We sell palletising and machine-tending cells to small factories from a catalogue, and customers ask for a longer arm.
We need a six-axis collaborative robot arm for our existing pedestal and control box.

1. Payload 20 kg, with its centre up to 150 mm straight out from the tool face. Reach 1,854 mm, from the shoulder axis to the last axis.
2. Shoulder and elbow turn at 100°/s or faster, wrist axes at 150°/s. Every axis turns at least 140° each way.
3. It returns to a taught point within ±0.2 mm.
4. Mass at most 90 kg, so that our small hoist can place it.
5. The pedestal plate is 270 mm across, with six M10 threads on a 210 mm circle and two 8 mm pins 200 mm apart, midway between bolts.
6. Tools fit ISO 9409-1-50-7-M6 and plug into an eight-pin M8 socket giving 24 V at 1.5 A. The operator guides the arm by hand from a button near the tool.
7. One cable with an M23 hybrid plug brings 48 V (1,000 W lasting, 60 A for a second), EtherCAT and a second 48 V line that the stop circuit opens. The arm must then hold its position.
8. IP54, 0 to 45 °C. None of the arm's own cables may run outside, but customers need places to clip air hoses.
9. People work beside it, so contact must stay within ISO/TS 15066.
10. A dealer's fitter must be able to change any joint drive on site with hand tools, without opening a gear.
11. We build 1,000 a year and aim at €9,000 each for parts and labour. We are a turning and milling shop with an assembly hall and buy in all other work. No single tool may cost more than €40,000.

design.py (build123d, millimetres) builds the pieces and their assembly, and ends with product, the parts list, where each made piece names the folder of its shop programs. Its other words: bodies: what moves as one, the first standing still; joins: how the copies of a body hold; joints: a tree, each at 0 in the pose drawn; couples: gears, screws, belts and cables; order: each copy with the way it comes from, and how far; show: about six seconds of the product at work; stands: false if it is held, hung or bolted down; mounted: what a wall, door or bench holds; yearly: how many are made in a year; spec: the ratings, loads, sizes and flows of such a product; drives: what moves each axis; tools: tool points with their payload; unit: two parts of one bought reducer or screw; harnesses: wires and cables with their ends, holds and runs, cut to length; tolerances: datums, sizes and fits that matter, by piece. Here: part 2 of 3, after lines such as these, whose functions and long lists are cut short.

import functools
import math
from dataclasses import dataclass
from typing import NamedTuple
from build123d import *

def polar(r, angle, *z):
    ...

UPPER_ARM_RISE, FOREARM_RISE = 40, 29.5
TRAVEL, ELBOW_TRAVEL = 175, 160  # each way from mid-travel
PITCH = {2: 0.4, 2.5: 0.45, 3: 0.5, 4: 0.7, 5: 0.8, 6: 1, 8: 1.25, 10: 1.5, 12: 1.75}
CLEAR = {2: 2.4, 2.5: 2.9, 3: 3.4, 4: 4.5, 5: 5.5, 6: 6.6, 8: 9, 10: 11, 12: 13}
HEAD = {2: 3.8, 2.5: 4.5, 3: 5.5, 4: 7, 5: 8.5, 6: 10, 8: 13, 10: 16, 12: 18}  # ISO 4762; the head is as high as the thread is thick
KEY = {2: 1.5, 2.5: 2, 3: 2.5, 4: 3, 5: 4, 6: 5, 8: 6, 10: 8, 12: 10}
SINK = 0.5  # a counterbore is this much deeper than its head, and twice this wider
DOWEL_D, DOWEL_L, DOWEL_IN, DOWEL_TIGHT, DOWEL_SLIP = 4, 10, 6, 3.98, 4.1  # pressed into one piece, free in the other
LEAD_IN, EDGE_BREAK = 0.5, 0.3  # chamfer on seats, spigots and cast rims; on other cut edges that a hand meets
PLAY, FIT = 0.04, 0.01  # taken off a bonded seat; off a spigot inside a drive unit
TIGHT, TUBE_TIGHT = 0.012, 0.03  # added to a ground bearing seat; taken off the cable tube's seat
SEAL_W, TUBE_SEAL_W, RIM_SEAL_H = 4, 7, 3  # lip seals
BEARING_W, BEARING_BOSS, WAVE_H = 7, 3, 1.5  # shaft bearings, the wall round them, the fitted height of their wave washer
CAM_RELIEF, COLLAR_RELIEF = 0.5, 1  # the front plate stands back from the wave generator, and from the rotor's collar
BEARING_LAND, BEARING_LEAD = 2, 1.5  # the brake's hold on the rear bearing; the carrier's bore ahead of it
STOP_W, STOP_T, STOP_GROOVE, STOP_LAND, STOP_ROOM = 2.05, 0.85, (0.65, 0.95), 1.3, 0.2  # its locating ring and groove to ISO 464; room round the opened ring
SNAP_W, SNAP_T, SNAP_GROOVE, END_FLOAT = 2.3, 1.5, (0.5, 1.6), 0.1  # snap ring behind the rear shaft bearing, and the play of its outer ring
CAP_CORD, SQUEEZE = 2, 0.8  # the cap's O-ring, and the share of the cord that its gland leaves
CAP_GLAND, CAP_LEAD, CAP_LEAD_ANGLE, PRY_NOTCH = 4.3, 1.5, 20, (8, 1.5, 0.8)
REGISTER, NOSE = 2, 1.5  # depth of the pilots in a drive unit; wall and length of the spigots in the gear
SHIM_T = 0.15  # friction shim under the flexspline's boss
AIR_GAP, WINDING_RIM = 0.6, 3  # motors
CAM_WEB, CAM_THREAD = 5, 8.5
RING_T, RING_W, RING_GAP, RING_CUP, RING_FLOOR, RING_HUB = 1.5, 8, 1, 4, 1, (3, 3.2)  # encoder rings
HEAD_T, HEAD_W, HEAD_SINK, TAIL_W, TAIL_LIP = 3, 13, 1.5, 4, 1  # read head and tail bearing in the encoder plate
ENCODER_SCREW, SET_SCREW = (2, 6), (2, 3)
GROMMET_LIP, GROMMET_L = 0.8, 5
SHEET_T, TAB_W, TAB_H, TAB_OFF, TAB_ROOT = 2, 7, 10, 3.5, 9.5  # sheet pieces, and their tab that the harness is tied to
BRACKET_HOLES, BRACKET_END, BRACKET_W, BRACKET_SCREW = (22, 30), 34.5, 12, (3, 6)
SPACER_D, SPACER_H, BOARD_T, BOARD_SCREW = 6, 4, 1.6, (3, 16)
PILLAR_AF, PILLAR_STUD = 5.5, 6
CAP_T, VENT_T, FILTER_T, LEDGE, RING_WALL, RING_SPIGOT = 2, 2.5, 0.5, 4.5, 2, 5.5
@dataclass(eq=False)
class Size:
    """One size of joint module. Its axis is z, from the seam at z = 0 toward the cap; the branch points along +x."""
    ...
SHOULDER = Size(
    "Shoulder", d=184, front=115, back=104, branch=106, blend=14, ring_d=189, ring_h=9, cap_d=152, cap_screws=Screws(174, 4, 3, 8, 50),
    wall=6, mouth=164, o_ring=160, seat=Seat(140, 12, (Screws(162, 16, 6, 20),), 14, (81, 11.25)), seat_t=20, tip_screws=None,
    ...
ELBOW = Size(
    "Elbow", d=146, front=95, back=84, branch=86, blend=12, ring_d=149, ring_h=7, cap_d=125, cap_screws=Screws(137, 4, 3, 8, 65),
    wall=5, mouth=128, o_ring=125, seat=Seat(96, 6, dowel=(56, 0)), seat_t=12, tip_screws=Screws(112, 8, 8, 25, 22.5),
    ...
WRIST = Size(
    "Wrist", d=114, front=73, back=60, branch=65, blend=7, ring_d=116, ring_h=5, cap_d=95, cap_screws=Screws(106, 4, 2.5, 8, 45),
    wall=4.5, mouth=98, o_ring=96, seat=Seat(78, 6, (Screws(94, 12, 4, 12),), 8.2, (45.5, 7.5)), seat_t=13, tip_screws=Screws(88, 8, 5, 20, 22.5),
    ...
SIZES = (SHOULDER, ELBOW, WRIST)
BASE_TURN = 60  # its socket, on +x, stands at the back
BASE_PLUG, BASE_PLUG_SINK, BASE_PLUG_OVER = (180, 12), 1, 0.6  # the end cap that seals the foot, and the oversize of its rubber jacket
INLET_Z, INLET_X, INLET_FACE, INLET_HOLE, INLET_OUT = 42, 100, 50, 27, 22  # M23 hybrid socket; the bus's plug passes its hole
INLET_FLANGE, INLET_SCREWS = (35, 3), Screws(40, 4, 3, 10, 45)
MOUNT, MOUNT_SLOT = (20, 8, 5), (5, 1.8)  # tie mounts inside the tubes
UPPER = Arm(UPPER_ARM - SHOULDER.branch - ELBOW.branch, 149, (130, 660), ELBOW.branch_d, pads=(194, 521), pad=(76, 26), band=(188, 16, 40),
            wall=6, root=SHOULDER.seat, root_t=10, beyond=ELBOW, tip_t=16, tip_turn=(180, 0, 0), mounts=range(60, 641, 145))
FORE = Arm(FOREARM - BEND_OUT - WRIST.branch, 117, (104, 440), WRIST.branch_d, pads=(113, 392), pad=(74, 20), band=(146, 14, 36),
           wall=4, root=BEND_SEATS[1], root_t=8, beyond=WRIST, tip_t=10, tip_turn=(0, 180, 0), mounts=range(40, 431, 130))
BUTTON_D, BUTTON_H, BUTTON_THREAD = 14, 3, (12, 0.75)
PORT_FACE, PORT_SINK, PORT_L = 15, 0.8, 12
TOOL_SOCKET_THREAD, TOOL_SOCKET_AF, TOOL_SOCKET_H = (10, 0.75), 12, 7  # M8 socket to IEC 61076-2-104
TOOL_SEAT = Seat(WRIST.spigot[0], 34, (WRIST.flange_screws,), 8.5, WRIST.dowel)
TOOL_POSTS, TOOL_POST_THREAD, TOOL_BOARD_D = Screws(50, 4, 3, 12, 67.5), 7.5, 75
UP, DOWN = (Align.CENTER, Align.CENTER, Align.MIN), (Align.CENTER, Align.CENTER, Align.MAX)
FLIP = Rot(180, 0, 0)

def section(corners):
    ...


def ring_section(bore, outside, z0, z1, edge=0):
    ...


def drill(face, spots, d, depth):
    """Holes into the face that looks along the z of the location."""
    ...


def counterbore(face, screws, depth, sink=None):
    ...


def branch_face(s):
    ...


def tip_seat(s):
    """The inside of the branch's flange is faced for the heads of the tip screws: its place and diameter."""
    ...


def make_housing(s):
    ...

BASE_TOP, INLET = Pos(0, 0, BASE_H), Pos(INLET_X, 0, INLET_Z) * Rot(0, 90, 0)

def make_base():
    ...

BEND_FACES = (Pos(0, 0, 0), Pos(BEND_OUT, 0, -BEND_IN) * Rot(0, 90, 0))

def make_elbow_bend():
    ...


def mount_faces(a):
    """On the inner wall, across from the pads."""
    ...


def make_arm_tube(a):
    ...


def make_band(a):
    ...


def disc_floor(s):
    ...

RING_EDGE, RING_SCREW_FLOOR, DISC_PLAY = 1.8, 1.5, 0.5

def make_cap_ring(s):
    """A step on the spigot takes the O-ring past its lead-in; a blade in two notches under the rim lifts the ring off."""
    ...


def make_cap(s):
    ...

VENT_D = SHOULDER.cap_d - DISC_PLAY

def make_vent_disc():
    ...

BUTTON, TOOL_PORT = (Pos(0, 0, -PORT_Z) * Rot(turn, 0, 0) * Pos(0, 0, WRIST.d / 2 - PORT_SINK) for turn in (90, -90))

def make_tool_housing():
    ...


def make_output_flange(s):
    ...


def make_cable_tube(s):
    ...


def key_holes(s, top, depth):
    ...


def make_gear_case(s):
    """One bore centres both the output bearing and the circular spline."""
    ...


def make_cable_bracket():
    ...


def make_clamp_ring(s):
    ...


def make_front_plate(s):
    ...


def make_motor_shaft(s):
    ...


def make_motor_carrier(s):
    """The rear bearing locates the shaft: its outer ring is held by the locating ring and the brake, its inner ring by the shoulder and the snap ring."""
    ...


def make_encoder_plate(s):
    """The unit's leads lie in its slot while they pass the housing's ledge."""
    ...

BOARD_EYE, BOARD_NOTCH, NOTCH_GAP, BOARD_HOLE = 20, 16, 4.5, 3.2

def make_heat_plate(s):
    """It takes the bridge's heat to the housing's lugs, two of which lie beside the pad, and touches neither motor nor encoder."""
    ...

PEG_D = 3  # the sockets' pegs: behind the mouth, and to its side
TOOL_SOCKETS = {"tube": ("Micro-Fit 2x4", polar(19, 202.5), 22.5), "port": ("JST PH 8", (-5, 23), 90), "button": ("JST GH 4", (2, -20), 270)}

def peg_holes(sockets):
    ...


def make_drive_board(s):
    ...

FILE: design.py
def make_tool_board():
    with BuildPart() as board:
        Cylinder(TOOL_BOARD_D / 2, BOARD_T, align=UP)
        drill(Pos(0, 0, BOARD_T), TOOL_POSTS.spots(), BOARD_HOLE, BOARD_T)
        drill(Pos(0, 0, BOARD_T), peg_holes(TOOL_SOCKETS), PEG_D, BOARD_T)
    return board.part


# ---------------------------------------------------------------- bought parts
@functools.cache
def make_screw(m, length):
    with BuildPart() as screw:
        revolve(section([(0, -length), (m / 2, -length, 0.6 * PITCH[m]), (m / 2, 0), (HEAD[m] / 2, 0), (HEAD[m] / 2, m, m / 10), (0, m)]), Axis.Z)
        with BuildSketch(Plane.XY.offset(m)):
            RegularPolygon(KEY[m] / 2, 6, major_radius=False)
        extrude(amount=-0.55 * m, mode=Mode.SUBTRACT)
    return screw.part


@functools.cache
def make_set_screw(m, length):
    with BuildPart() as screw:
        revolve(section([(0, -length), (m / 2, -length, m / 4), (m / 2, 0, m / 10), (0, 0)]), Axis.Z)
        with BuildSketch():
            RegularPolygon(0.225 * m, 6, major_radius=False)
        extrude(amount=-length / 2, mode=Mode.SUBTRACT)
    return screw.part


def make_dowel():
    with BuildPart() as pin:
        revolve(section([(0, 0), (DOWEL_D / 2, 0, 0.4), (DOWEL_D / 2, DOWEL_L, 0.4), (0, DOWEL_L)]), Axis.Z)
    return pin.part


def make_sleeve(bore, outside, length, edge=0):
    with BuildPart() as sleeve:
        revolve(ring_section(bore, outside, 0, length, edge), Axis.Z)
    return sleeve.part


def make_snap_ring(bore, width, t):
    with BuildPart() as ring:
        revolve(ring_section(bore, bore + 2 * width, 0, t), Axis.Z, 350)
    return ring.part


def make_o_ring(bore, cord):
    with BuildPart() as ring:
        Torus((bore + cord) / 2, cord / 2)
    return ring.part


def make_lip_seal(shaft, outside, width=SEAL_W):
    shape = [(0.85, 0), (1, 0.12), (1, 0.88), (0.85, 1), (0.65, 1), (0.65, 0.3), (0.4, 0.3), (0.3, 0.85), (0, 0.75), (0, 0.6), (0.2, 0)]
    with BuildPart() as seal:
        revolve(section([((shaft + u * (outside - shaft)) / 2, v * width) for u, v in shape]), Axis.Z)
    return seal.part


def gear_spigot(s, z):
    return ring_section(s.case[0] - 2 * NOSE, s.case[0] - FIT, z, z + REGISTER)


def gear_thread(s):
    """Top and depth of the outer ring's threads."""
    return s.roller[2] + s.roller_flange, s.z_case - (s.z_carrier - s.gear_screws.m - SINK - s.gear_screws.length) + 2.5


def make_roller_outer_ring(s):
    """The lip that seals it against the inner ring is left off"""
    outside, pitch, width, roller = s.roller
    r, h, mid, (top, thread) = pitch / 2 + 0.25, 0.7 * roller, width / 2, gear_thread(s)
    with BuildPart() as ring:
        revolve(section([(r, 2), (outside / 2, 2, LEAD_IN), (outside / 2, width), (r, width), (r, mid + h - 0.2), (pitch / 2 + h + 0.05, mid), (r, mid - h + 0.2)]), Axis.Z)
        if s.roller_flange:
            revolve(ring_section(s.cup_d + 2, s.spline[0], width, top), Axis.Z)
        revolve(gear_spigot(s, top), Axis.Z)
        drill(Pos(0, 0, top), s.gear_screws.spots(), s.gear_screws.m, thread)
        key_holes(s, top, s.roller_flange)
    return ring.part


def make_roller_inner_ring(s):
    """The row of crossed rollers is drawn as one ridge on this ring"""
    _, pitch, width, roller = s.roller
    bore, r, h, mid = s.tube[0] / 2 + 1, pitch / 2 - 0.5, 0.7 * roller, width / 2
    with BuildPart() as ring:
        revolve(section([(bore, 0), (r, 0, 0.4), (r, mid - h), (pitch / 2, mid - h), (pitch / 2 + h, mid), (pitch / 2, mid + h), (r, mid + h), (r, width - 0.3, 1),
                         (s.boss[0] / 2, width - 0.3), (s.boss[0] / 2, width - 1), (bore, width - 1)]), Axis.Z)
        drill(FLIP, s.hub_screws.spots(), s.hub_screws.m, width - 5)
        drill(Pos(0, 0, width - 1), s.flex_screws.spots(), s.flex_screws.m, width - 4)
    return ring.part


def make_circular_spline(s):
    """The fine teeth of the strain wave set are drawn as smooth faces"""
    with BuildPart() as ring:
        revolve(ring_section(s.cup_d + 0.1, s.spline[0], 0, s.spline[1], LEAD_IN), Axis.Z)
        revolve(gear_spigot(s, -REGISTER), Axis.Z)
        drill(Pos(0, 0, s.spline[1]), [(0, 0)], s.case[0], REGISTER)
        drill(Pos(0, 0, s.spline[1]), s.gear_screws.spots(), CLEAR[s.gear_screws.m], s.spline[1])
        key_holes(s, s.spline[1], s.spline[1])
    return ring.part


def make_friction_shim(s):
    with BuildPart() as shim:
        revolve(ring_section(s.tube[0] + 2, s.boss[0] - 0.5, 0, SHIM_T), Axis.Z)
        drill(Pos(0, 0, SHIM_T), s.flex_screws.spots(), CLEAR[s.flex_screws.m], SHIM_T)
    return shim.part


def make_flexspline(s):
    r, t, bore, boss = s.cup_d / 2 - 0.1, s.gear / 40, s.tube[0] / 2 + 1, s.boss[0] / 2
    teeth, end = s.z_spline - s.z_flex, s.z_plate - s.z_flex - 0.5
    with BuildPart() as cup:
        revolve(section([(bore, 0), (boss, 0), (boss, 2), (r - t / 2, 2, 2 * t), (r - t / 2, teeth - t), (r, teeth), (r, end), (r - 1.5 * t, end), (r - 1.5 * t, 2 + t, 1.5 * t),
                         (boss, 2 + t), (boss, s.boss[1]), (bore, s.boss[1])]), Axis.Z)
        drill(Pos(0, 0, s.boss[1]), s.flex_screws.spots(), CLEAR[s.flex_screws.m], s.boss[1])
    return cup.part


def make_wave_generator(s):
    """The cam, bored to order for the motor shaft and the tube's seal; its oval of a few tenths is drawn round"""
    width, bore, pilot, seal = s.spline[1] - 1, s.tube[0] / 2 + 0.5, s.seal[0] / 2, s.tube_seal_d / 2
    pocket, heads, shoulder = width - REGISTER - CAM_WEB, pilot + 0.25, s.z_tube_seal - s.z_spline - 0.5
    nose = shoulder - TUBE_SEAL_W - LEAD_IN
    with BuildPart() as cam:
        revolve(section([(bore, pocket), (heads, pocket), (heads, shoulder), (seal, shoulder), (seal, nose, LEAD_IN), (seal + 2, nose), (seal + 2, 0), (0.36 * s.cup_d, 0),
                         (0.36 * s.cup_d, width), (pilot, width), (pilot, width - REGISTER), (bore, width - REGISTER)]), Axis.Z)
        drill(Pos(0, 0, width - REGISTER), s.cam_screws.spots(), CLEAR[s.cam_screws.m], CAM_WEB)
    return cam.part


def make_flexible_bearing(s):
    bore, outside, width = 0.72 * s.cup_d, s.cup_d - 0.3 - 3 * s.gear / 40, s.spline[1] - 1
    pitch, ball = (bore + outside) / 2, 0.3 * (outside - bore)
    with BuildPart() as bearing:
        revolve(ring_section(bore, outside, 0, width), Axis.Z)
        revolve(ring_section(pitch - 0.7 * ball, pitch + 0.7 * ball, 0, width), Axis.Z, mode=Mode.SUBTRACT)
        with Locations((0, 0, width / 2)):
            Torus(pitch / 2, ball / 2)  # the row of balls
    return bearing.part


@functools.cache
def make_bearing_ring(bore, outside, width, inner):
    """A ring of a thin ball bearing; the row of balls is drawn on the inner one and the shields are left off"""
    pitch, ball = (bore + outside) / 2, 0.45 * width
    with BuildPart() as ring:
        revolve(ring_section(*((bore, pitch - 0.6 * ball) if inner else (pitch + 0.6 * ball, outside)), 0, width, 0.3), Axis.Z)
        with Locations((0, 0, width / 2)):
            Torus(pitch / 2, ball / 2 + (0 if inner else 0.03), mode=Mode.ADD if inner else Mode.SUBTRACT)
    return ring.part


@functools.cache
def make_grooved_ring(s):
    """The outer ring of a shaft bearing, with the groove for a locating ring; both bearings are of one kind."""
    top = BEARING_W - STOP_LAND
    with BuildPart() as ring:
        add(make_bearing_ring(s.shaft_d, s.bearing_d, BEARING_W, False))
        revolve(ring_section(s.bearing_d - 2 * STOP_GROOVE[0], s.bearing_d + 1, top - STOP_GROOVE[1], top), Axis.Z, mode=Mode.SUBTRACT)
    return ring.part


def make_stator(s):
    stack, coil, bore = s.stator_d / 2, s.stator_d / 2 - WINDING_RIM, s.gap_d / 2
    with BuildPart() as stator:
        revolve(section([(bore, -s.winding, 1), (coil, -s.winding, 1), (coil, 0), (stack, 0), (stack, s.stack, 0.4), (coil, s.stack), (coil, s.stack + s.winding, 1), (bore, s.stack + s.winding, 1)]), Axis.Z)
    return stator.part


BRAKE_PLATE, BRAKE_DISC = 2, 2.5


def brake_grip(s):
    return s.brake_screws.length - s.floor_t


def make_brake_body(s):
    """Counter plate, three spacers, and the armature with the coil's pot; drawn released."""
    outside, height = s.brake
    with BuildPart() as brake:
        revolve(ring_section(s.bearing_d - 2 * BEARING_LAND, outside, 0, BRAKE_PLATE), Axis.Z)
        revolve(ring_section(s.shaft_d + 6, outside, BRAKE_PLATE + BRAKE_DISC + 0.2, height, 0.3), Axis.Z)
        with Locations(*s.brake_screws.spots()):
            Cylinder(s.brake_screws.m, height / 2, align=UP)
        counterbore(Pos(0, 0, height), s.brake_screws, height, height - brake_grip(s))
    return brake.part


def make_brake_disc(s):
    with BuildPart() as disc:
        with Locations((0, 0, BRAKE_PLATE + 0.1)):
            Cylinder(s.brake_screws.pcd / 2 - s.brake_screws.m - 0.5, BRAKE_DISC, align=UP)
            Cylinder(s.shaft_d / 2 + 2, 2 * BRAKE_DISC, align=UP)
        with BuildSketch():
            Circle(s.shaft_d / 2 + 0.03)
            Rectangle(s.flats + 0.1, 2 * s.shaft_d, mode=Mode.INTERSECT)
        extrude(amount=s.brake[1], mode=Mode.SUBTRACT)
    return disc.part


def make_motor_ring(s):
    """Its cup is screwed to the shaft's end, and lifts the track level with the output ring's."""
    r, top = s.shaft_d / 2, RING_CUP + RING_T
    with BuildPart() as ring:
        revolve(section([(s.tube[0] / 2 + 0.5, 0), (r, 0), (r, -1), (r + 2, -1), (r + 2, RING_CUP), (r + RING_W, RING_CUP), (r + RING_W, top), (r + 1, top), (r + 1, RING_FLOOR),
                         (s.tube[0] / 2 + 0.5, RING_FLOOR)]), Axis.Z)
        drill(Pos(0, 0, RING_FLOOR), s.ring_screws.spots(), CLEAR[s.ring_screws.m], RING_FLOOR)
    return ring.part


def set_screw_faces(s):
    return [Rot(0, 0, angle) * Pos(s.tube[0] / 2 + RING_HUB[0], 0, RING_T + RING_HUB[1] / 2) * Rot(0, 90, 0) for angle in (45, 135)]


def make_output_ring(s):
    with BuildPart() as ring:
        revolve(ring_section(s.tube[0], s.shaft_d, 0, RING_T), Axis.Z)
        revolve(ring_section(s.tube[0], s.tube[0] + 2 * RING_HUB[0], RING_T, RING_T + RING_HUB[1]), Axis.Z)
        for face in set_screw_faces(s):
            drill(face * Pos(0, 0, 1), [(0, 0)], SET_SCREW[0], RING_HUB[0] + 2)
    return ring.part


def make_read_head(s):
    with BuildPart() as head:
        revolve(ring_section(s.tube[0] + 2 * RING_HUB[0] + 1.5, s.head_d - 2 * FIT, 0, HEAD_T, 0.3), Axis.Z)
        drill(Pos(0, 0, HEAD_T), s.head_screws.spots(), CLEAR[s.head_screws.m], HEAD_T)
    return head.part


def make_pillar(s):
    with BuildPart() as pillar:
        with BuildSketch():
            RegularPolygon(PILLAR_AF / 2, 6, major_radius=False)
        extrude(amount=s.z_encoder - s.z_brake)
        Cylinder(s.pillars.m / 2, PILLAR_STUD, align=DOWN)
        drill(Pos(0, 0, s.z_encoder - s.z_brake), [(0, 0)], s.pillars.m, PILLAR_STUD + 1)
    return pillar.part


def make_grommet(s):
    bore, lip = s.tube_bore / 2, s.tube[0] / 2 - 0.2
    with BuildPart() as grommet:
        revolve(section([(bore - 0.8, -GROMMET_L), (bore, -GROMMET_L, 0.3), (bore, 0), (lip, 0), (lip, GROMMET_LIP), (bore - 0.8, GROMMET_LIP, 0.5)]), Axis.Z)
    return grommet.part


def make_heat_pad(s):
    with BuildPart() as pad:
        Box(*s.pad, align=UP)
    return pad.part


def make_vent_filter():
    with BuildPart() as membrane:
        Cylinder(VENT_D / 2, FILTER_T, align=UP)
    return membrane.part


def make_base_plug():
    d, height, skin = BASE_PLUG[0] + BASE_PLUG_OVER, BASE_PLUG[1], 2
    with BuildPart() as plug:
        revolve(section([(0, 0), (d / 2, 0, 0.5), (d / 2, height, 1), (d / 2 - skin - 1, height), (d / 2 - skin - 1, skin, 1), (0, skin)]), Axis.Z)
    return plug.part


@functools.cache
def make_tie_mount():
    with BuildPart() as mount:
        Box(*MOUNT, align=UP)
        chamfer(mount.edges().filter_by(Axis.Y).group_by(Axis.Z)[-1], MOUNT[2] - 1.5)
        with Locations((0, 0, MOUNT[2] / 2)):
            Box(MOUNT_SLOT[0], MOUNT[1], MOUNT_SLOT[1], mode=Mode.SUBTRACT)
    return mount.part


def make_button():
    with BuildPart() as button:
        revolve(section([(0, -PORT_L), (BUTTON_THREAD[0] / 2, -PORT_L, 0.5), (BUTTON_THREAD[0] / 2, 0), (BUTTON_D / 2, 0), (BUTTON_D / 2, BUTTON_H / 2, 0.4),
                         (BUTTON_D / 2 - 1, BUTTON_H / 2), (BUTTON_D / 2 - 1, BUTTON_H, 0.5), (0, BUTTON_H)]), Axis.Z)
    return button.part


def make_tool_socket():
    """A round panel socket that is screwed in by its hexagon."""
    with BuildPart() as socket:
        Cylinder(TOOL_SOCKET_THREAD[0] / 2, PORT_L, align=DOWN)
        with BuildSketch():
            RegularPolygon(TOOL_SOCKET_AF / 2, 6, major_radius=False)
        extrude(amount=TOOL_SOCKET_H / 2)
        Cylinder(TOOL_SOCKET_AF / 2 - 1, TOOL_SOCKET_H, align=UP)
        drill(Pos(0, 0, TOOL_SOCKET_H), [(0, 0)], 7, 0.7 * TOOL_SOCKET_H)
    return socket.part


def make_base_socket():
    """It is wired on the bench and screwed on by its square flange, whose gasket is left off"""
    side, t = INLET_FLANGE
    with BuildPart() as socket:
        with BuildSketch():
            RectangleRounded(side, side, 3)
        extrude(amount=t)
        Cylinder(INLET_HOLE / 2 - 0.5, PORT_L, align=DOWN)
        Cylinder(11.5, INLET_OUT, align=UP)
        drill(Pos(0, 0, INLET_OUT), [(0, 0)], 20, 0.7 * INLET_OUT)
        drill(Pos(0, 0, t), INLET_SCREWS.spots(), CLEAR[INLET_SCREWS.m], t)
    return socket.part


# ---------------------------------------------------------------- the chain of joints
class Module(NamedTuple):
    """One joint: its size, its number among that size, the places of its housing and its output, and the bodies that carry them."""
    name: str
    s: Size
    k: int
    case: Location
    out: Location
    case_body: str
    out_body: str

    def one(self, piece):
        return self.all(piece)[0]

    def all(self, piece, n=1):
        return [f"{self.s.name} {piece}-{self.k * n + i + 1}" for i in range(n)]

    def shared(self, piece, n=1):
        """Copies of a piece that all six joints have alike."""
        return [f"{piece}-{JOINTS.index(self) * n + i + 1}" for i in range(n)]


BASE_AT = Rot(0, 0, BASE_TURN)
ELBOW_BENT, WRIST_BENT = 180 - FOREARM_RISE - UPPER_ARM_RISE, FOREARM_RISE - 90
J1 = Module("J1", SHOULDER, 0, BASE_TOP * Rot(0, 0, -90), BASE_AT * BASE_TOP, "shoulder", "base")
J2 = Module("J2", SHOULDER, 1, (seat_at := J1.case * branch_face(SHOULDER)) * Rot(0, 0, 90 + UPPER_ARM_RISE), seat_at, "upper arm", "shoulder")
UPPER_AT = J2.case * branch_face(SHOULDER)
J3 = Module("J3", ELBOW, 0, case_at := UPPER_AT * UPPER.end * branch_face(ELBOW).inverse(), case_at * Rot(0, 0, ELBOW_BENT - 180), "upper arm", "forearm")
FORE_AT = J3.out * BEND_FACES[1]
J4 = Module("J4", WRIST, 0, case_at := FORE_AT * FORE.end * branch_face(WRIST).inverse(), case_at * Rot(0, 0, 180 - WRIST_BENT), "forearm", "wrist 1")
J5 = Module("J5", WRIST, 1, case_at := J4.out * branch_face(WRIST).inverse(), case_at * Rot(0, 0, -90), "wrist 1", "wrist 2")
J6 = Module("J6", WRIST, 2, case_at := J5.out * branch_face(WRIST).inverse(), case_at, "wrist 2", "tool")
JOINTS = (J1, J2, J3, J4, J5, J6)
ARM_SEATS = ((UPPER_AT, UPPER.root), (UPPER_AT * UPPER.end, UPPER.tip), (FORE_AT, FORE.root), (FORE_AT * FORE.end, FORE.tip))
TOOL_BOARD_Z = SPACER_H - TOOL_SEAT.pilot_depth


def at(z):
    return Pos(0, 0, z)


def screws_at(face, screws):
    return [face * Pos(*spot) * make_screw(screws.m, screws.length) for spot in screws.spots()]


@functools.cache
def module_pieces(s):
    """The copies in one joint by piece: those placed with the housing, and those placed with the output."""
    grommet, pillar, z_steady = make_grommet(s), make_pillar(s), s.z_tube[1] - TAIL_W
    disc = at(s.length + disc_floor(s)) * Rot(0, 0, s.cap_screws.start - 90)
    case = {
        "housing": [make_housing(s)],
        "rim seal": [at(s.flange_t - SEAL_W) * make_lip_seal(s.flange_d, s.flange_d + 2 * RIM_SEAL_H)],
        "mount screw": screws_at(at(s.z_mount), s.mount_screws),
        "output bearing outer ring": [at(s.z_roller) * make_roller_outer_ring(s)],
        "gear case": [at(s.z_case) * make_gear_case(s)],
        "circular spline": [at(s.z_spline) * make_circular_spline(s)],
        "wave generator": [at(s.z_spline + 0.5) * make_wave_generator(s)],
        "flexible bearing": [at(s.z_spline + 0.5) * make_flexible_bearing(s)],
        "cam screw": screws_at(at(s.z_shaft - CAM_WEB) * FLIP, s.cam_screws),
        "tube seal": [at(s.z_tube_seal) * FLIP * make_lip_seal(s.tube[0], s.tube_seal_d, TUBE_SEAL_W)],
        "front plate": [at(s.z_plate) * make_front_plate(s)],
        "gear screw": screws_at(at(s.z_carrier - s.gear_screws.m - SINK), s.gear_screws),
        "shaft seal": [at(s.z_plate + CAM_RELIEF + SEAL_W) * FLIP * make_lip_seal(*s.seal)],
        "shaft bearing outer ring": [at(z) * make_grooved_ring(s) for z in (s.z_bearing, s.z_rear)],
        "shaft bearing inner ring": [at(z) * make_bearing_ring(s.shaft_d, s.bearing_d, BEARING_W, True) for z in (s.z_bearing, s.z_rear)],
        "wave washer": [at(s.z_bearing - WAVE_H) * make_sleeve(s.wave_bore, s.wave_d, WAVE_H)],  # a flat ring of its fitted height
        "snap ring": [at(s.z_brake) * make_snap_ring(s.shaft_d - 2 * SNAP_GROOVE[0], SNAP_W, SNAP_T)],
        "locating ring": [at(s.z_stop) * make_snap_ring(s.bearing_d - 2 * STOP_GROOVE[0], STOP_W, STOP_T)],
        "motor shaft": [at(s.z_shaft) * make_motor_shaft(s)],
        "rotor": [at(s.z_stack) * make_sleeve(s.rotor_bore, s.gap_d - 2 * AIR_GAP, s.stack, 0.4)],
        "stator": [at(s.z_stack) * make_stator(s)],
        "motor carrier": [at(s.z_carrier) * make_motor_carrier(s)],
        "carrier screw": screws_at(at(s.z_ledge), s.carrier_screws),
        "brake body": [at(s.z_brake) * make_brake_body(s)],
        "brake disc": [at(s.z_brake) * make_brake_disc(s)],
        "brake screw": screws_at(at(s.z_brake + brake_grip(s)), s.brake_screws),
        "motor encoder ring": [at(s.z_tail) * make_motor_ring(s)],
        "ring screw": screws_at(at(s.z_tail + RING_FLOOR), s.ring_screws),
        "encoder read head": [at(s.z_head) * make_read_head(s)],
        "head screw": [Pos(*spot, s.z_head) * FLIP * make_screw(*ENCODER_SCREW) for spot in s.head_screws.spots()],
        "pillar": [Pos(*spot, s.z_brake) * pillar for spot in s.pillars.spots()],
        "encoder plate": [at(s.z_encoder) * make_encoder_plate(s)],
        "tail bearing outer ring": [at(z_steady) * make_bearing_ring(s.tube[0], s.tail_d, TAIL_W, False)],
        "plate screw": screws_at(at(s.z_tube[1] + TAIL_LIP - s.pillars.m - SINK), s.pillars),
        "heat plate": [at(s.z_heat) * make_heat_plate(s)],
        "thermal pad": [Pos(0, s.pad_y, s.z_heat + SHEET_T) * make_heat_pad(s)],
        "board spacer": [Pos(*spot, s.z_heat + SHEET_T) * make_sleeve(BOARD_HOLE, SPACER_D, SPACER_H) for spot in s.board_screws.spots()],
        "drive board": [at(s.z_board) * make_drive_board(s)],
        "board screw": screws_at(at(s.z_board + BOARD_T), s.board_screws),
        "cap O-ring": [at(s.length - (CAP_GLAND + CAP_LEAD) / 2) * make_o_ring(s.cap_spigot, CAP_CORD)],
        "cap ring": [at(s.length) * make_cap_ring(s)],
        "cap": [disc * at(FILTER_T) * make_vent_disc() if s is SHOULDER else disc * make_cap(s)],
        "vent filter": [disc * make_vent_filter()],
        "cap screw": screws_at(at(s.length + RING_SCREW_FLOOR), s.cap_screws),
    }
    face = at(-s.spigot[1]) * FLIP
    out = {
        "output flange": [make_output_flange(s)],
        "flange screw": screws_at(at(s.flange_t), s.flange_screws),
        "dowel": [Pos(*polar(*s.dowel), -DOWEL_IN) * make_dowel()],
        "hub screw": screws_at(face * at(-s.hub_screws.m - SINK), s.hub_screws),
        "output bearing inner ring": [at(s.z_roller) * make_roller_inner_ring(s)],
        "friction shim": [at(s.z_flex - SHIM_T) * make_friction_shim(s)],
        "flexspline": [at(s.z_flex) * make_flexspline(s)],
        "clamp ring": [at(s.z_flex + s.boss[1]) * make_clamp_ring(s)],
        "flexspline screw": screws_at(at(s.z_flex + s.boss[1] + s.clamp_t), s.flex_screws),
        "cable tube": [at(s.z_tube[0]) * make_cable_tube(s)],
        "output encoder ring": [at(s.z_ring) * make_output_ring(s)],
        "set screw": [at(s.z_ring) * place * make_set_screw(*SET_SCREW) for place in set_screw_faces(s)],
        "tail bearing inner ring": [at(z_steady) * make_bearing_ring(s.tube[0], s.tail_d, TAIL_W, True)],
        "grommet": [face * at(-1) * grommet, at(s.z_tube[1]) * grommet],
        "cable bracket": [face * make_cable_bracket()],
        "bracket screw": [face * Pos(x, 0, SHEET_T) * make_screw(*BRACKET_SCREW) for x in BRACKET_HOLES],
    }
    return case, out


def placed(piece, *sizes):
    """Every copy of a piece in the joints of these sizes, from the base outward."""
    return [place * copy for j in JOINTS if j.s in sizes for place, pieces in zip((j.case, j.out), module_pieces(j.s)) for copy in pieces.get(piece, ())]


if __name__ == "__main__":
    assembly = Compound(children=[
        BASE_AT * make_base(),  # Base-1
        BASE_AT * INLET * make_base_socket(),  # Base socket-1
        *screws_at(BASE_AT * INLET * at(INLET_FLANGE[1]), INLET_SCREWS),  # Base socket screw
        at(BASE_PLUG_SINK) * make_base_plug(),  # Base end cap-1
        UPPER_AT * make_arm_tube(UPPER),  # Upper arm tube-1
        UPPER_AT * make_band(UPPER),  # Upper arm band-1
        *screws_at(UPPER_AT * at(UPPER.root_t), UPPER.root_screws),  # Upper arm root screw
        *screws_at(J3.case * tip_seat(ELBOW)[0] * FLIP, UPPER.tip_screws),  # Upper arm tip screw
        *[UPPER_AT * face * make_tie_mount() for face in mount_faces(UPPER)],  # Tie mount
        J3.out * make_elbow_bend(),  # Elbow bend-1
        FORE_AT * make_arm_tube(FORE),  # Forearm tube-1
        FORE_AT * make_band(FORE),  # Forearm band-1
        *screws_at(FORE_AT * at(FORE.root_t), FORE.root_screws),  # Forearm root screw
        *screws_at(J4.case * tip_seat(WRIST)[0] * FLIP, FORE.tip_screws),  # Forearm tip screw
        *[FORE_AT * face * make_tie_mount() for face in mount_faces(FORE)],  # Tie mount
        *placed("housing", SHOULDER),  # Shoulder housing
        *placed("rim seal", SHOULDER),  # Shoulder rim seal
        *placed("mount screw", SHOULDER),  # Shoulder mount screw
        *placed("output flange", SHOULDER),  # Shoulder output flange
        *placed("flange screw", SHOULDER),  # Shoulder flange screw
        *placed("hub screw", SHOULDER),  # Shoulder hub screw
        *placed("output bearing outer ring", SHOULDER),  # Shoulder output bearing outer ring
        *placed("output bearing inner ring", SHOULDER),  # Shoulder output bearing inner ring
        *placed("gear case", SHOULDER),  # Shoulder gear case
        *placed("friction shim", SHOULDER),  # Shoulder friction shim
        *placed("flexspline", SHOULDER),  # Shoulder flexspline
        *placed("clamp ring", SHOULDER),  # Shoulder clamp ring
        *placed("flexspline screw", SHOULDER),  # Shoulder flexspline screw
        *placed("cable tube", SHOULDER),  # Shoulder cable tube
        *placed("grommet", SHOULDER),  # Shoulder grommet
        *placed("circular spline", SHOULDER),  # Shoulder circular spline
        *placed("wave generator", SHOULDER),  # Shoulder wave generator
        *placed("flexible bearing", SHOULDER),  # Shoulder flexible bearing
        *placed("cam screw", SHOULDER),  # Shoulder cam screw
        *placed("tube seal", SHOULDER),  # Shoulder tube seal
        *placed("front plate", SHOULDER),  # Shoulder front plate
        *placed("gear screw", SHOULDER),  # Shoulder gear screw
        *placed("shaft seal", SHOULDER),  # Shoulder shaft seal
        *placed("shaft bearing outer ring", SHOULDER),  # Shoulder shaft bearing outer ring
        *placed("shaft bearing inner ring", SHOULDER),  # Shoulder shaft bearing inner ring
        *placed("wave washer", SHOULDER),  # Shoulder wave washer
        *placed("motor shaft", SHOULDER),  # Shoulder motor shaft
        *placed("snap ring", SHOULDER),  # Shoulder snap ring
        *placed("locating ring", SHOULDER),  # Shoulder locating ring
        *placed("rotor", SHOULDER),  # Shoulder rotor
        *placed("stator", SHOULDER),  # Shoulder stator
        *placed("motor carrier", SHOULDER),  # Shoulder motor carrier
        *placed("carrier screw", SHOULDER),  # Shoulder carrier screw
        *placed("brake body", SHOULDER),  # Shoulder brake body
        *placed("brake disc", SHOULDER),  # Shoulder brake disc
        *placed("brake screw", SHOULDER),  # Shoulder brake screw
        *placed("motor encoder ring", SHOULDER),  # Shoulder motor encoder ring
        *placed("output encoder ring", SHOULDER),  # Shoulder output encoder ring
        *placed("encoder read head", SHOULDER),  # Shoulder encoder read head
        *placed("pillar", SHOULDER),  # Shoulder pillar
        *placed("encoder plate", SHOULDER),  # Shoulder encoder plate
        *placed("tail bearing outer ring", SHOULDER),  # Shoulder tail bearing outer ring
        *placed("tail bearing inner ring", SHOULDER),  # Shoulder tail bearing inner ring
        *placed("heat plate", SHOULDER),  # Shoulder heat plate
        *placed("thermal pad", SHOULDER),  # Shoulder thermal pad
        *placed("drive board", SHOULDER),  # Shoulder drive board
        *placed("cap O-ring", SHOULDER),  # Shoulder cap O-ring
        *placed("cap ring", SHOULDER),  # Shoulder cap ring
        *placed("cap screw", SHOULDER),  # Shoulder cap screw
        *placed("housing", ELBOW),  # Elbow housing
        *placed("rim seal", ELBOW),  # Elbow rim seal
        *placed("mount screw", ELBOW),  # Elbow mount screw
        *placed("output flange", ELBOW),  # Elbow output flange
        *placed("flange screw", ELBOW),  # Elbow flange screw
        *placed("hub screw", ELBOW),  # Elbow hub screw
        *placed("output bearing outer ring", ELBOW),  # Elbow output bearing outer ring
        *placed("output bearing inner ring", ELBOW),  # Elbow output bearing inner ring
        *placed("gear case", ELBOW),  # Elbow gear case
        *placed("friction shim", ELBOW),  # Elbow friction shim
        *placed("flexspline", ELBOW),  # Elbow flexspline
        *placed("clamp ring", ELBOW),  # Elbow clamp ring
        *placed("flexspline screw", ELBOW),  # Elbow flexspline screw
        *placed("cable tube", ELBOW),  # Elbow cable tube
        *placed("grommet", ELBOW),  # Elbow grommet
        *placed("circular spline", ELBOW),  # Elbow circular spline
        *placed("wave generator", ELBOW),  # Elbow wave generator
        *placed("flexible bearing", ELBOW),  # Elbow flexible bearing
        *placed("cam screw", ELBOW),  # Elbow cam screw
        *placed("tube seal", ELBOW),  # Elbow tube seal
        *placed("front plate", ELBOW),  # Elbow front plate
        *placed("gear screw", ELBOW),  # Elbow gear screw
        *placed("shaft seal", ELBOW),  # Elbow shaft seal
        *placed("shaft bearing outer ring", ELBOW),  # Elbow shaft bearing outer ring
        *placed("shaft bearing inner ring", ELBOW),  # Elbow shaft bearing inner ring
        *placed("wave washer", ELBOW),  # Elbow wave washer
        *placed("motor shaft", ELBOW),  # Elbow motor shaft
        *placed("snap ring", ELBOW),  # Elbow snap ring
        *placed("locating ring", ELBOW),  # Elbow locating ring
        *placed("rotor", ELBOW),  # Elbow rotor
        *placed("stator", ELBOW),  # Elbow stator
        *placed("motor carrier", ELBOW),  # Elbow motor carrier
        *placed("carrier screw", ELBOW),  # Elbow carrier screw
        *placed("brake body", ELBOW),  # Elbow brake body
        *placed("brake disc", ELBOW),  # Elbow brake disc
        *placed("brake screw", ELBOW),  # Elbow brake screw
        *placed("motor encoder ring", ELBOW),  # Elbow motor encoder ring
        *placed("output encoder ring", ELBOW),  # Elbow output encoder ring
        *placed("encoder read head", ELBOW),  # Elbow encoder read head
        *placed("pillar", ELBOW),  # Elbow pillar
        *placed("encoder plate", ELBOW),  # Elbow encoder plate
        *placed("tail bearing outer ring", ELBOW),  # Elbow tail bearing outer ring
        *placed("tail bearing inner ring", ELBOW),  # Elbow tail bearing inner ring
        *placed("heat plate", ELBOW),  # Elbow heat plate
        *placed("thermal pad", ELBOW),  # Elbow thermal pad
        *placed("drive board", ELBOW),  # Elbow drive board
        *placed("cap O-ring", ELBOW),  # Elbow cap O-ring
        *placed("cap ring", ELBOW),  # Elbow cap ring
        *placed("cap screw", ELBOW),  # Elbow cap screw
        *placed("housing", WRIST),  # Wrist housing
        *placed("rim seal", WRIST),  # Wrist rim seal
        *placed("mount screw", WRIST),  # Wrist mount screw
        *placed("output flange", WRIST),  # Wrist output flange
        *placed("flange screw", WRIST),  # Wrist flange screw
        *placed("hub screw", WRIST),  # Wrist hub screw
        *placed("output bearing outer ring", WRIST),  # Wrist output bearing outer ring
        *placed("output bearing inner ring", WRIST),  # Wrist output bearing inner ring
        *placed("gear case", WRIST),  # Wrist gear case
        *placed("friction shim", WRIST),  # Wrist friction shim
        *placed("flexspline", WRIST),  # Wrist flexspline
        *placed("clamp ring", WRIST),  # Wrist clamp ring
        *placed("flexspline screw", WRIST),  # Wrist flexspline screw
        *placed("cable tube", WRIST),  # Wrist cable tube
        *placed("grommet", WRIST),  # Wrist grommet
        *placed("circular spline", WRIST),  # Wrist circular spline
        *placed("wave generator", WRIST),  # Wrist wave generator
        *placed("flexible bearing", WRIST),  # Wrist flexible bearing
        *placed("cam screw", WRIST),  # Wrist cam screw
        *placed("tube seal", WRIST),  # Wrist tube seal
        *placed("front plate", WRIST),  # Wrist front plate
        *placed("gear screw", WRIST),  # Wrist gear screw
        *placed("shaft seal", WRIST),  # Wrist shaft seal
        *placed("shaft bearing outer ring", WRIST),  # Wrist shaft bearing outer ring
        *placed("shaft bearing inner ring", WRIST),  # Wrist shaft bearing inner ring
        *placed("wave washer", WRIST),  # Wrist wave washer
        *placed("motor shaft", WRIST),  # Wrist motor shaft
        *placed("snap ring", WRIST),  # Wrist snap ring
        *placed("locating ring", WRIST),  # Wrist locating ring
        *placed("rotor", WRIST),  # Wrist rotor
        *placed("stator", WRIST),  # Wrist stator
        *placed("motor carrier", WRIST),  # Wrist motor carrier
        *placed("carrier screw", WRIST),  # Wrist carrier screw
        *placed("brake body", WRIST),  # Wrist brake body
        *placed("brake disc", WRIST),  # Wrist brake disc
        *placed("brake screw", WRIST),  # Wrist brake screw
        *placed("motor encoder ring", WRIST),  # Wrist motor encoder ring
        *placed("output encoder ring", WRIST),  # Wrist output encoder ring
        *placed("encoder read head", WRIST),  # Wrist encoder read head
        *placed("pillar", WRIST),  # Wrist pillar
        *placed("encoder plate", WRIST),  # Wrist encoder plate
        *placed("tail bearing outer ring", WRIST),  # Wrist tail bearing outer ring
        *placed("tail bearing inner ring", WRIST),  # Wrist tail bearing inner ring
        *placed("heat plate", WRIST),  # Wrist heat plate
        *placed("thermal pad", WRIST),  # Wrist thermal pad
        *placed("drive board", WRIST),  # Wrist drive board
        *placed("cap O-ring", WRIST),  # Wrist cap O-ring
        *placed("cap ring", WRIST),  # Wrist cap ring
        *placed("cap screw", WRIST),  # Wrist cap screw
        *placed("cap", SHOULDER),  # Vent disc
        *placed("vent filter", SHOULDER),  # Vent filter
        *placed("cap", ELBOW),  # Elbow cap
        *placed("cap", WRIST),  # Wrist cap

        *placed("cable bracket", *SIZES),  # Cable bracket
        *placed("bracket screw", *SIZES),  # Bracket screw
        *placed("head screw", *SIZES),  # Read head screw
        *placed("ring screw", *SIZES),  # Encoder ring screw
        *placed("set screw", *SIZES),  # Encoder set screw
        *placed("plate screw", *SIZES),  # Encoder plate screw
        *placed("board spacer", *SIZES),  # Board spacer
        *placed("board screw", *SIZES),  # Board screw
        *placed("dowel", *SIZES),  # Dowel
        *[face * Pos(*polar(*seat.dowel), -DOWEL_IN) * make_dowel() for face, seat in ARM_SEATS],  # Dowel
        J6.out * make_tool_housing(),  # Tool flange-1
        J6.out * BUTTON * make_button(),  # Guiding button-1
        J6.out * TOOL_PORT * make_tool_socket(),  # Tool socket-1
        J6.out * at(TOOL_BOARD_Z) * make_tool_board(),  # Tool board-1
        *[J6.out * Pos(*spot, TOOL_BOARD_Z - SPACER_H) * make_sleeve(BOARD_HOLE, SPACER_D, SPACER_H) for spot in TOOL_POSTS.spots()],  # Board spacer
        *screws_at(J6.out * at(TOOL_BOARD_Z + BOARD_T), TOOL_POSTS),  # Tool board screw
    ])


# ---------------------------------------------------------------- the product
WHITE, ORANGE, GREY = "#f4f4f4 paint", "#fa6450 plastic", "#b9b9b9 rubber"
CAST, SHEET, BRACKET_STEEL = "aluminium A356", "aluminium 5052-H32", "structural steel S355"  # the foundry treats the castings to T6, which is no step here
ALLOY, STEEL, HEAT_SHEET = "aluminium 6061-T6", "steel C45", "aluminium 1050-H14"
FLANGE_METAL = {SHOULDER: ("steel C45", "blackened steel"), ELBOW: ("steel C45", "blackened steel"), WRIST: ("aluminium 7075-T6", "dark grey aluminium")}


def point(place, *xyz):
    return [round(v, 3) for v in (place * Pos(*xyz)).position]


def way(place, x=0, y=0, z=1):
    return [round(v, 6) for v in (place * Pos(x, y, z)).position - place.position]


def made(name, material, finish):
    return {name: {"folder": name.lower().replace(" ", "_"), "material": material, "finish": finish}}


def unit(what, material, finish, grams=None, threads=()):
    return {"bought": what, "material": material, "finish": finish, **({"grams": grams} if grams else {}), **({"threads": list(threads)} if threads else {})}


def screw(m, length, lock="thread lock"):
    """All are of class 12.9."""
    return {"bought": f"ISO4762 M{m}x{length}, {lock}", "finish": "blackened steel"}


def thread(d, z0, z1, spot=(0, 0), male=False, pitch=None):
    return {"male": male, "d": d, "pitch": pitch or PITCH[d], "from": [*spot, z0], "to": [*spot, z1]}


GRAMS = {  # as such units weigh: circular spline, flexspline, wave generator, flexible bearing, stator, rotor, brake
    SHOULDER: (1150, 320, 490, 340, 1520, 690, 850), ELBOW: (660, 230, 370, 260, 550, 250, 300), WRIST: (200, 65, 100, 70, 235, 88, 160)}


def size_pieces(s):
    """Output bearings, rim seals, the circular splines' pilots, brake bores, encoders and the two smaller motors' stacks are sizes that their makers build to order."""
    spline, cup, cam, flexible, stator, rotor, pot = GRAMS[s]
    width, pillar, (top, deep) = s.roller[2], s.z_encoder - s.z_brake, gear_thread(s)
    gear = f"strain wave reducer, cup component set {s.gear}, {s.ratio} to 1, hollow wave generator" + (", high torque" if s is SHOULDER else "")
    roller = f"crossed roller bearing {s.tube[0] + 2} x {s.roller[0]} x {width}, bolted, sealed"
    motor = f"frameless torque motor {s.stator_d} x {s.stack}, bore {s.rotor_bore}, {s.motor_nm} N m, 48 V, {s.speed * s.ratio // 6} rpm"
    brake = f"spring-applied brake {s.brake_nm} N m, 48 V, bore {s.shaft_d}, {s.brake[0]} x {s.brake[1]}"
    ball = f"thin section bearing {s.shaft_d} x {s.bearing_d} x {BEARING_W}, radial, shielded, C3, with groove N"
    tail = f"thin section bearing {s.tube[0]} x {s.tail_d} x {TAIL_W}, radial, shielded"
    encoder = f"dual magnetic encoder, bore {s.tube[0]}, incremental ring, absolute 19 bit ring and ring-shaped read head, 3.3 V"
    set_threads = [{**thread(SET_SCREW[0], 0, 0), "from": point(face, 0, 0, 0), "to": point(face, 0, 0, -RING_HUB[0])} for face in set_screw_faces(s)]
    bought = {
        "circular spline": unit(gear, "ductile iron", "grey steel", spline),
        "flexspline": unit(gear, "alloy steel", "bright steel", cup),
        "wave generator": unit(gear, "alloy steel", "bright steel", cam),
        "flexible bearing": unit(gear, "bearing steel", "bright steel", flexible),
        "output bearing outer ring": unit(roller, "bearing steel", "bright steel", threads=[thread(s.gear_screws.m, top, top - deep, spot) for spot in s.gear_screws.spots()]),
        "output bearing inner ring": unit(roller, "bearing steel", "bright steel", threads=[*(thread(s.hub_screws.m, 0, width - 5, spot) for spot in s.hub_screws.spots()),
                                                                                           *(thread(s.flex_screws.m, width - 1, 3, spot) for spot in s.flex_screws.spots())]),
        "stator": unit(motor, "laminated silicon steel with potted copper windings", "copper", stator),
        "rotor": unit(motor, "steel ring with neodymium magnets", "nickel", rotor),
        "brake body": unit(brake, "mild steel S235", "zinc steel", pot),
        "brake disc": unit(brake, "steel hub with linings", "black linings", pot // 10),
        "shaft bearing outer ring": unit(ball, "bearing steel", "bright steel"),
        "shaft bearing inner ring": unit(ball, "bearing steel", "bright steel"),
        "motor encoder ring": unit(encoder, "stainless steel 430", "black magnetic track on steel"),
        "output encoder ring": unit(encoder, "stainless steel 430", "black magnetic track on steel", threads=set_threads),
        "encoder read head": unit(encoder, "glass-epoxy board, potted", "green plastic", s.head_d // 5),
        "tail bearing outer ring": unit(tail, "bearing steel", "bright steel"),
        "tail bearing inner ring": unit(tail, "bearing steel", "bright steel"),
        "friction shim": unit(f"diamond-coated friction shim for strain wave size {s.gear}, {SHIM_T} thick", "spring steel", "nickel"),
        "wave washer": unit("wave spring washer for bearing, gap type, {} x {} x {}, {} waves, free height {}, 80 N".format(s.wave_d, s.wave_bore, *s.wave), "spring steel", "blackened steel", 2),
        "snap ring": {**unit(f"retaining ring SW {s.shaft_d}, flat snap ring for a shaft, {SNAP_W} x {SNAP_T}", "spring steel", "blackened steel"), "flexible": True},
        "locating ring": {**unit(f"retaining ring SP {s.bearing_d}, locating snap ring to ISO 464, {STOP_W} x {STOP_T}", "spring steel", "blackened steel"), "flexible": True},
        "thermal pad": unit("thermal pad {} x {} x {}, 6 W/mK, self-adhesive".format(*s.pad), "silicone", "blue rubber"),
        "rim seal": unit(f"rotary shaft seal {s.flange_d} x {s.flange_d + 2 * RIM_SEAL_H:g} x {SEAL_W}, nbr", "rubber NBR", "black rubber"),
        "shaft seal": unit(f"rotary shaft seal {s.seal[0]} x {s.seal[1]} x {SEAL_W}, fkm", "rubber FKM", "brown rubber"),
        "tube seal": unit(f"rotary shaft seal {s.tube[0]} x {s.tube_seal_d} x {TUBE_SEAL_W}, fkm", "rubber FKM", "brown rubber"),
        "grommet": unit(f"open cable grommet, slit, for bore {s.tube_bore:g}", "rubber NBR", "black rubber"),
        "pillar": unit(f"male-female hexagon standoff M3 x {pillar:g} + {PILLAR_STUD}, aluminium", "aluminium", "aluminium",
                       threads=[thread(3, 0, -PILLAR_STUD, male=True), thread(3, pillar, pillar - PILLAR_STUD - 1)]),
        "cap O-ring": {"bought": f"ORING {s.o_ring}x{CAP_CORD}"},
        **{name: screw(circle.m, circle.length) for name, circle in screw_circles(s).items()},
        "cap screw": screw(s.cap_screws.m, s.cap_screws.length, "nylon patch"),  # a liquid lock would crack the ring
    }
    return {**{f"{s.name} {name}": entry for name, entry in bought.items()},
            **made(f"{s.name} housing", CAST, WHITE), **made(f"{s.name} output flange", *FLANGE_METAL[s]),
            **made(f"{s.name} cable tube", STEEL, "blackened steel"), **made(f"{s.name} clamp ring", STEEL, "blackened steel"), **made(f"{s.name} gear case", ALLOY, "aluminium"),
            **made(f"{s.name} front plate", ALLOY, "aluminium"), **made(f"{s.name} motor shaft", STEEL, "blackened steel"), **made(f"{s.name} motor carrier", CAST, "aluminium"),
            **made(f"{s.name} encoder plate", ALLOY, "aluminium"), **made(f"{s.name} heat plate", HEAT_SHEET, "aluminium"),
            **made(f"{s.name} drive board", "FR4", "green"), **made(f"{s.name} cap ring", "PC-ABS", ORANGE)}


def screw_circles(s):
    return {"flange screw": s.flange_screws, "hub screw": s.hub_screws, "flexspline screw": s.flex_screws, "gear screw": s.gear_screws, "cam screw": s.cam_screws,
            "mount screw": s.mount_screws, "carrier screw": s.carrier_screws, "brake screw": s.brake_screws, "cap screw": s.cap_screws}


def screws_of(j, *names):
    return [copy for name in names for copy in j.all(name, len(screw_circles(j.s)[name].spots()))]


def numbered(piece, n, first=1):
    return [f"{piece}-{first + k}" for k in range(n)]


def cap_discs(j):
    return [f"Vent filter-{j.k + 1}", f"Vent disc-{j.k + 1}"] if j.s is SHOULDER else j.all("cap")


def module_bodies(j):
    """What a joint adds to the body of its housing, to that of its output, and to its rotor."""
    case = [*map(j.one, ("housing", "rim seal", "output bearing outer ring", "gear case", "circular spline", "front plate", "shaft seal", "wave washer", "stator", "motor carrier", "locating ring",
                         "brake body", "encoder read head", "encoder plate", "tail bearing outer ring", "heat plate", "thermal pad", "drive board", "cap O-ring", "cap ring")),
            *j.all("shaft bearing outer ring", 2), *j.all("pillar", 4), *screws_of(j, "mount screw", "gear screw", "carrier screw", "brake screw", "cap screw"), *cap_discs(j),
            *j.shared("Read head screw", 3), *j.shared("Encoder plate screw", 4), *j.shared("Board spacer", 4), *j.shared("Board screw", 4)]
    out = [*map(j.one, ("output flange", "output bearing inner ring", "friction shim", "flexspline", "clamp ring", "cable tube", "output encoder ring", "tail bearing inner ring")), *j.all("grommet", 2),
           *screws_of(j, "flange screw", "hub screw", "flexspline screw"), *j.shared("Dowel"), *j.shared("Cable bracket"), *j.shared("Bracket screw", 2), *j.shared("Encoder set screw", 2)]
    # the flexible bearing is one piece on the rotor, though its outer race stays with the flexspline
    rotor = [*map(j.one, ("motor shaft", "rotor", "wave generator", "flexible bearing", "tube seal", "snap ring", "brake disc", "motor encoder ring")), *j.all("shaft bearing inner ring", 2),
             *screws_of(j, "cam screw"), *j.shared("Encoder ring screw", 3)]
    return {j.out_body: out, j.case_body: case, f"{j.name} rotor": rotor}


TOOL_SPACERS, TOOL_SCREWS = numbered("Board spacer", TOOL_POSTS.n, 4 * len(JOINTS) + 1), numbered("Tool board screw", TOOL_POSTS.n)
SOCKET_SCREWS = numbered("Base socket screw", INLET_SCREWS.n)
ARM_DOWELS = numbered("Dowel", len(ARM_SEATS), len(JOINTS) + 1)
TIE_MOUNTS = {UPPER: numbered("Tie mount", len(UPPER.mounts)), FORE: numbered("Tie mount", len(FORE.mounts), len(UPPER.mounts) + 1)}
DOWEL_HOSTS = ("Base-1", J1.one("housing"), "Elbow bend-1", J5.one("housing"), J6.one("housing"), "Tool flange-1", J2.one("housing"), J3.one("housing"), "Elbow bend-1", J4.one("housing"))


def arm_copies(name, a):
    return [f"{name} tube-1", f"{name} band-1", *TIE_MOUNTS[a], *numbered(f"{name} root screw", a.root_screws.n), *numbered(f"{name} tip screw", a.tip_screws.n)]


def bodies():
    links = {"base": ["Base-1", "Base socket-1", *SOCKET_SCREWS, "Base end cap-1"], "shoulder": [], "upper arm": arm_copies("Upper arm", UPPER) + ARM_DOWELS[:2],
             "forearm": ["Elbow bend-1", *arm_copies("Forearm", FORE), *ARM_DOWELS[2:]], "wrist 1": [], "wrist 2": [],
             "tool": ["Tool flange-1", "Guiding button-1", "Tool socket-1", "Tool board-1", *TOOL_SPACERS, *TOOL_SCREWS]}
    for j in JOINTS:
        for body, copies in module_bodies(j).items():
            links.setdefault(body, []).extend(copies)
    return links


def module_joins(j):
    """Seals and grommets come with their oversize, and are drawn at the size of their seats"""
    pairs = [("rim seal", "housing", "press"), ("shaft seal", "front plate", "press"), ("tube seal", "wave generator", "press"), ("cable tube", "output flange", "press"),
             ("stator", "motor carrier", "glue"), ("rotor", "motor shaft", "glue"), ("snap ring", "motor shaft", "snap"), ("thermal pad", "heat plate", "glue"),
             ("tail bearing outer ring", "encoder plate", "glue")]
    stack = [j.one("cap ring"), *cap_discs(j)]
    return [*([j.one(a), j.one(b), how] for a, b, how in pairs),
            *([ring, j.one("motor shaft"), "press"] for ring in j.all("shaft bearing inner ring", 2)),
            [j.one("locating ring"), j.all("shaft bearing outer ring", 2)[1], "snap"],
            *([grommet, j.one("cable tube"), "press"] for grommet in j.all("grommet", 2)),
            *([upper, lower, "glue" if j.s is SHOULDER else "weld"] for lower, upper in zip(stack, stack[1:]))]


def put(copies, direction=None, travel=30):
    copies = [copies] if isinstance(copies, str) else list(copies)
    return {"put": copies, "from": direction, "travel": travel} if direction else {"put": copies}


def module_groups(j):
    """What is built on the bench for one joint. Its drive unit is greased, shut, wired, run in and stocked as a whole."""
    # Grease goes into the gear, and sealant on the faces of the gear and between links; neither is drawn
    rear, front, far = way(j.case), way(j.case, z=-1), j.s.length
    front_bearing, rear_bearing = zip(j.all("shaft bearing outer ring", 2), j.all("shaft bearing inner ring", 2))
    # Both bearings are pressed onto the bare shaft, whose other end stands on the anvil.
    # The carrier comes down on a guide sleeve over the shaft's tail, which keeps the stator off the magnets, and slides over the rear bearing.
    drive = [j.one("gear case"), j.one("circular spline"), f"@{j.name} input", screws_of(j, "gear screw"), f"@{j.name} motor", screws_of(j, "carrier screw"), j.one("locating ring"),
             [j.one("brake body"), j.one("brake disc")], screws_of(j, "brake screw"), j.one("motor encoder ring"), j.shared("Encoder ring screw", 3), j.one("output encoder ring")]
    groups = {
        "output": [put(j.one("output flange")), put(j.one("cable tube"), rear), put(map(j.one, ("output bearing inner ring", "output bearing outer ring")), rear, far),
                   put(screws_of(j, "hub screw"), front, 40), *(put(j.one(piece), rear, far) for piece in ("friction shim", "flexspline", "clamp ring")), put(screws_of(j, "flexspline screw"), rear, far)],
        "plate": [put(j.one("front plate")), put(j.one("shaft seal"), rear)],
        "input": [put(j.one("motor shaft")), put(j.one("rotor"), rear, far), put(front_bearing, front), put(rear_bearing, rear), put(j.one("snap ring"), rear),
                  put(j.one("wave washer"), front), put(f"@{j.name} plate", front), put(map(j.one, ("wave generator", "flexible bearing")), front),
                  put(screws_of(j, "cam screw"), front), put(j.one("tube seal"), front)],
        "motor": [put(j.one("motor carrier")), put(j.one("stator"), front, far)],
        "encoder": [put(j.one("encoder plate")), put(map(j.one, ("tail bearing outer ring", "tail bearing inner ring")), front), put(j.one("encoder read head"), front),
                    put(j.shared("Read head screw", 3), front)],
        "unit": [put(f"@{j.name} output"), *(put(copies, rear, far) for copies in drive),
                 *(put(copy, way(j.out * face), 10) for copy, face in zip(j.shared("Encoder set screw", 2), set_screw_faces(j.s))),
                 *(put(copies, rear) for copies in (j.all("pillar", 4), f"@{j.name} encoder", j.shared("Encoder plate screw", 4), j.all("grommet", 2)[1])),
                 *(put(copies, front) for copies in (j.all("grommet", 2)[0], j.shared("Cable bracket"), j.shared("Bracket screw", 2)))],
        "shell": [put(j.one("housing")), put(j.one("rim seal"), front)],
        "heat sink": [put(j.one("heat plate")), put(j.one("thermal pad"), rear)],
        "cap": [put(j.one("cap ring")), *(put(disc, rear) for disc in cap_discs(j)), put(j.one("cap O-ring"), front)],
    }
    return [{"group": f"{j.name} {name}", "steps": steps} for name, steps in groups.items()]


def unit_steps(j):
    """The shut drive unit is screwed to the piece that its output drives; the screws go in from the side, under the gear."""
    screws, rear = j.s.flange_screws, way(j.case)
    return [put(j.shared("Dowel"), rear), put(f"@{j.name} unit", rear, 50),
            *({"put": [copy], "path": [way(j.out, z=screws.length + 0.4), way(j.out, *spot, 0)]} for copy, spot in zip(screws_of(j, "flange screw"), screws.spots()))]


def mount_step(j):
    """With cap and board off, these eight screws part the arm at this joint, and no gear is opened."""
    return put(screws_of(j, "mount screw"), way(j.case), j.s.length)


def module_steps(j):
    return [*unit_steps(j), put(f"@{j.name} shell", way(j.case), j.s.length + 10), mount_step(j)]


def electronics_steps(j):
    """They go in when both lengths of the bus hang out of the open joint; the lugs get thermal paste."""
    return [put(copies, way(j.case), 70) for copies in (f"@{j.name} heat sink", j.shared("Board spacer", 4), j.one("drive board"), j.shared("Board screw", 4))]


def tube_group(name, a, place):
    """The bus is tied to the mounts while both ends are open."""
    mounts = [{"put": [copy], "path": [way(place * face, z=20), way(place, z=-z - 40)]} for copy, face, z in zip(TIE_MOUNTS[a], mount_faces(a), a.mounts)]
    return {"group": f"{name} fitted tube", "steps": [put(f"{name} tube-1"), *mounts]}


def tip_steps(name, j, dowel):
    """The empty housing is screwed to the tube's tip from inside, in plain sight; then the drive unit goes into it."""
    s, along = j.s, way(j.case, 1, 0, 0)
    free, heads = s.tip_screws.length + 1, [point(tip_seat(s)[0] * FLIP, *spot, 0) for spot in s.tip_screws.spots()]
    screws = [{"put": [f"{name} tip screw-{k + 1}"], "path": [way(j.case, -free, 0, 0), way(j.case, free / 2 - x, -y, 0), way(j.case, z=math.copysign(s.length, z - s.front))]}
              for k, (x, y, z) in enumerate(heads)]
    return [put(f"@{j.name} shell"), put(dowel, along), put(f"@{name} fitted tube", along), *screws,
            put(f"@{j.name} drive", way(j.case, z=-1), j.s.length + 10), mount_step(j), *electronics_steps(j)]


def root_steps(name, a, place, dowel):
    # The band was slipped over the tip while that was free, and waits up the tube; only its last move is listed
    screws = [{"put": [f"{name} root screw-{k + 1}"], "path": [way(place, z=30), way(place, *spot, 0)]} for k, spot in enumerate(a.root_screws.spots())]
    return [put(dowel, way(place)), put(f"@{name}", way(place)), *screws, put(f"{name} band-1", way(place), 50)]


def order():
    into_tool = way(J6.out)
    tool = [put("Tool flange-1"), put(TOOL_SPACERS, into_tool, 50), put("Tool board-1", into_tool, 50), put(TOOL_SCREWS, into_tool, 50),
            put("Guiding button-1", way(J6.out * BUTTON)), put("Tool socket-1", way(J6.out * TOOL_PORT))]
    return [*(group for j in JOINTS for group in module_groups(j)), tube_group("Upper arm", UPPER, UPPER_AT), tube_group("Forearm", FORE, FORE_AT),
            {"group": "J3 drive", "steps": [put("Elbow bend-1"), *unit_steps(J3)]},
            {"group": "J4 drive", "steps": [*tool, *module_steps(J6), *module_steps(J5), *electronics_steps(J6), *unit_steps(J4), *electronics_steps(J5)]},
            {"group": "Upper arm", "steps": tip_steps("Upper arm", J3, ARM_DOWELS[1])}, {"group": "Forearm", "steps": tip_steps("Forearm", J4, ARM_DOWELS[3])},
            put("Base-1"), *module_steps(J1), *(put(copies, way(BASE_AT * INLET)) for copies in ("Base socket-1", SOCKET_SCREWS)), put("Base end cap-1", [0, 0, -1]),
            *module_steps(J2), *electronics_steps(J1),
            *root_steps("Upper arm", UPPER, UPPER_AT, ARM_DOWELS[0]), *electronics_steps(J2), *root_steps("Forearm", FORE, FORE_AT, ARM_DOWELS[2]),
            *(put(copies, way(j.case)) for j in JOINTS for copies in (f"@{j.name} cap", screws_of(j, "cap screw")))]


def size_tolerances(s):
    """The wave generator runs true to the circular spline through one fit, whose faces are turned in one chucking. The lengths keep the encoder's gaps within 0.25."""
    def seat(d, z, size, position=None, ra=1.6, angle=90):
        return {"at": list(polar(d / 2, angle, z)), "size": size, "ra": ra, **({"position": position} if position else {})}

    def face(d, z, place=0.05, angle=90):
        return {"at": list(polar(d / 2, angle, z)), "place": place}

    def drawing(piece, *features, datums=0):
        return {f"{s.name} {piece}": {"general": "ISO 2768-mK", "features": list(features[bool(datums):]), **({"datums": [f["at"] for f in features[:datums]]} if datums else {})}}

    journal, end = s.shaft_d + TIGHT, s.z_brake - s.z_carrier
    return {**drawing("housing", face(s.mount_screws.pcd, s.z_ledge), seat(s.plate_d, s.z_ledge - 2, "H8"), seat(s.flange_d + 2 * RIM_SEAL_H, s.flange_t - 2, "H8", 0.1),
                      face(s.mouth - 2, s.z_heat, 0.1, 180), datums=2),
            **drawing("output flange", seat(s.tube[0] - s.tube_tight, 0, "H6")),
            **drawing("cable tube", seat(s.tube[0], s.length / 2, "h5", ra=0.4)),
            **drawing("gear case", seat(s.case[0], s.case[1] / 2, "H6")),
            **drawing("front plate", face(s.case[0] + 1, 0), seat(s.case[0] - FIT, -NOSE / 2, "h6"), seat(s.bearing_d, s.plate_h - BEARING_W / 2, "H6", 0.02),
                      seat(s.stator_d + PLAY - FIT, s.plate_t + 0.8, "h6", 0.03, angle=105), face(s.plate_d - 2, s.plate_t), face(s.bearing_d - 2, s.plate_h - BEARING_W - WAVE_H), datums=2),
            **drawing("motor carrier", face(s.plate_d - 2, 0), seat(s.stator_d + PLAY, 3, "H7"), seat(s.bearing_d, end - BEARING_W / 2, "H6", 0.03), seat(s.plate_d - PLAY, 1.5, "h7"),
                      face(s.brake_screws.pcd, end), face(s.bearing_d + STOP_W, s.z_stop - END_FLOAT - s.z_carrier), datums=2),
            **drawing("motor shaft", face(s.shaft_d + 1.5, s.z_rear - s.z_shaft), *(seat(journal, z - s.z_shaft + BEARING_W / 2, "h5", ra=0.4) for z in (s.z_rear, s.z_bearing)),
                      face(s.shaft_d + 1.5, s.z_bearing + BEARING_W - s.z_shaft, 0.1), face(s.shaft_d - 2, s.z_tail - s.z_shaft), datums=2),
            **drawing("encoder plate", face(s.pillars.pcd, 0), seat(s.tail_d, HEAD_SINK + TAIL_W / 2, "H6"), seat(s.head_d, 1, "H7", 0.02), face(s.head_d - 12, HEAD_SINK), datums=2)}


# The controller sets these limits and keeps the tool off the forearm; there are no hard stops.
AXES = {"J1": ([0, 0, 1], 0, TRAVEL), "J2": ([0, -1, 0], UPPER_ARM_RISE - 90, TRAVEL), "J3": ([0, -1, 0], ELBOW_BENT, ELBOW_TRAVEL),
        "J4": ([0, -1, 0], WRIST_BENT, TRAVEL), "J5": ([0, 0, 1], -90, TRAVEL), "J6": ([-1, 0, 0], 0, TRAVEL)}


def module_hinges(j):
    axis, pose, travel = AXES[j.name]
    on, moves = (j.out_body, j.case_body) if j.s is SHOULDER else (j.case_body, j.out_body)
    return [{"name": j.name, "type": "hinge", "on": on, "moves": moves, "at": point(j.case, 0, 0, j.s.z_roller + j.s.roller[2] / 2), "axis": axis, "range": [-travel - pose, travel - pose]},
            {"name": f"{j.name} rotor", "type": "hinge", "on": j.case_body, "moves": f"{j.name} rotor", "at": point(j.case, 0, 0, j.s.z_stack), "axis": axis}]
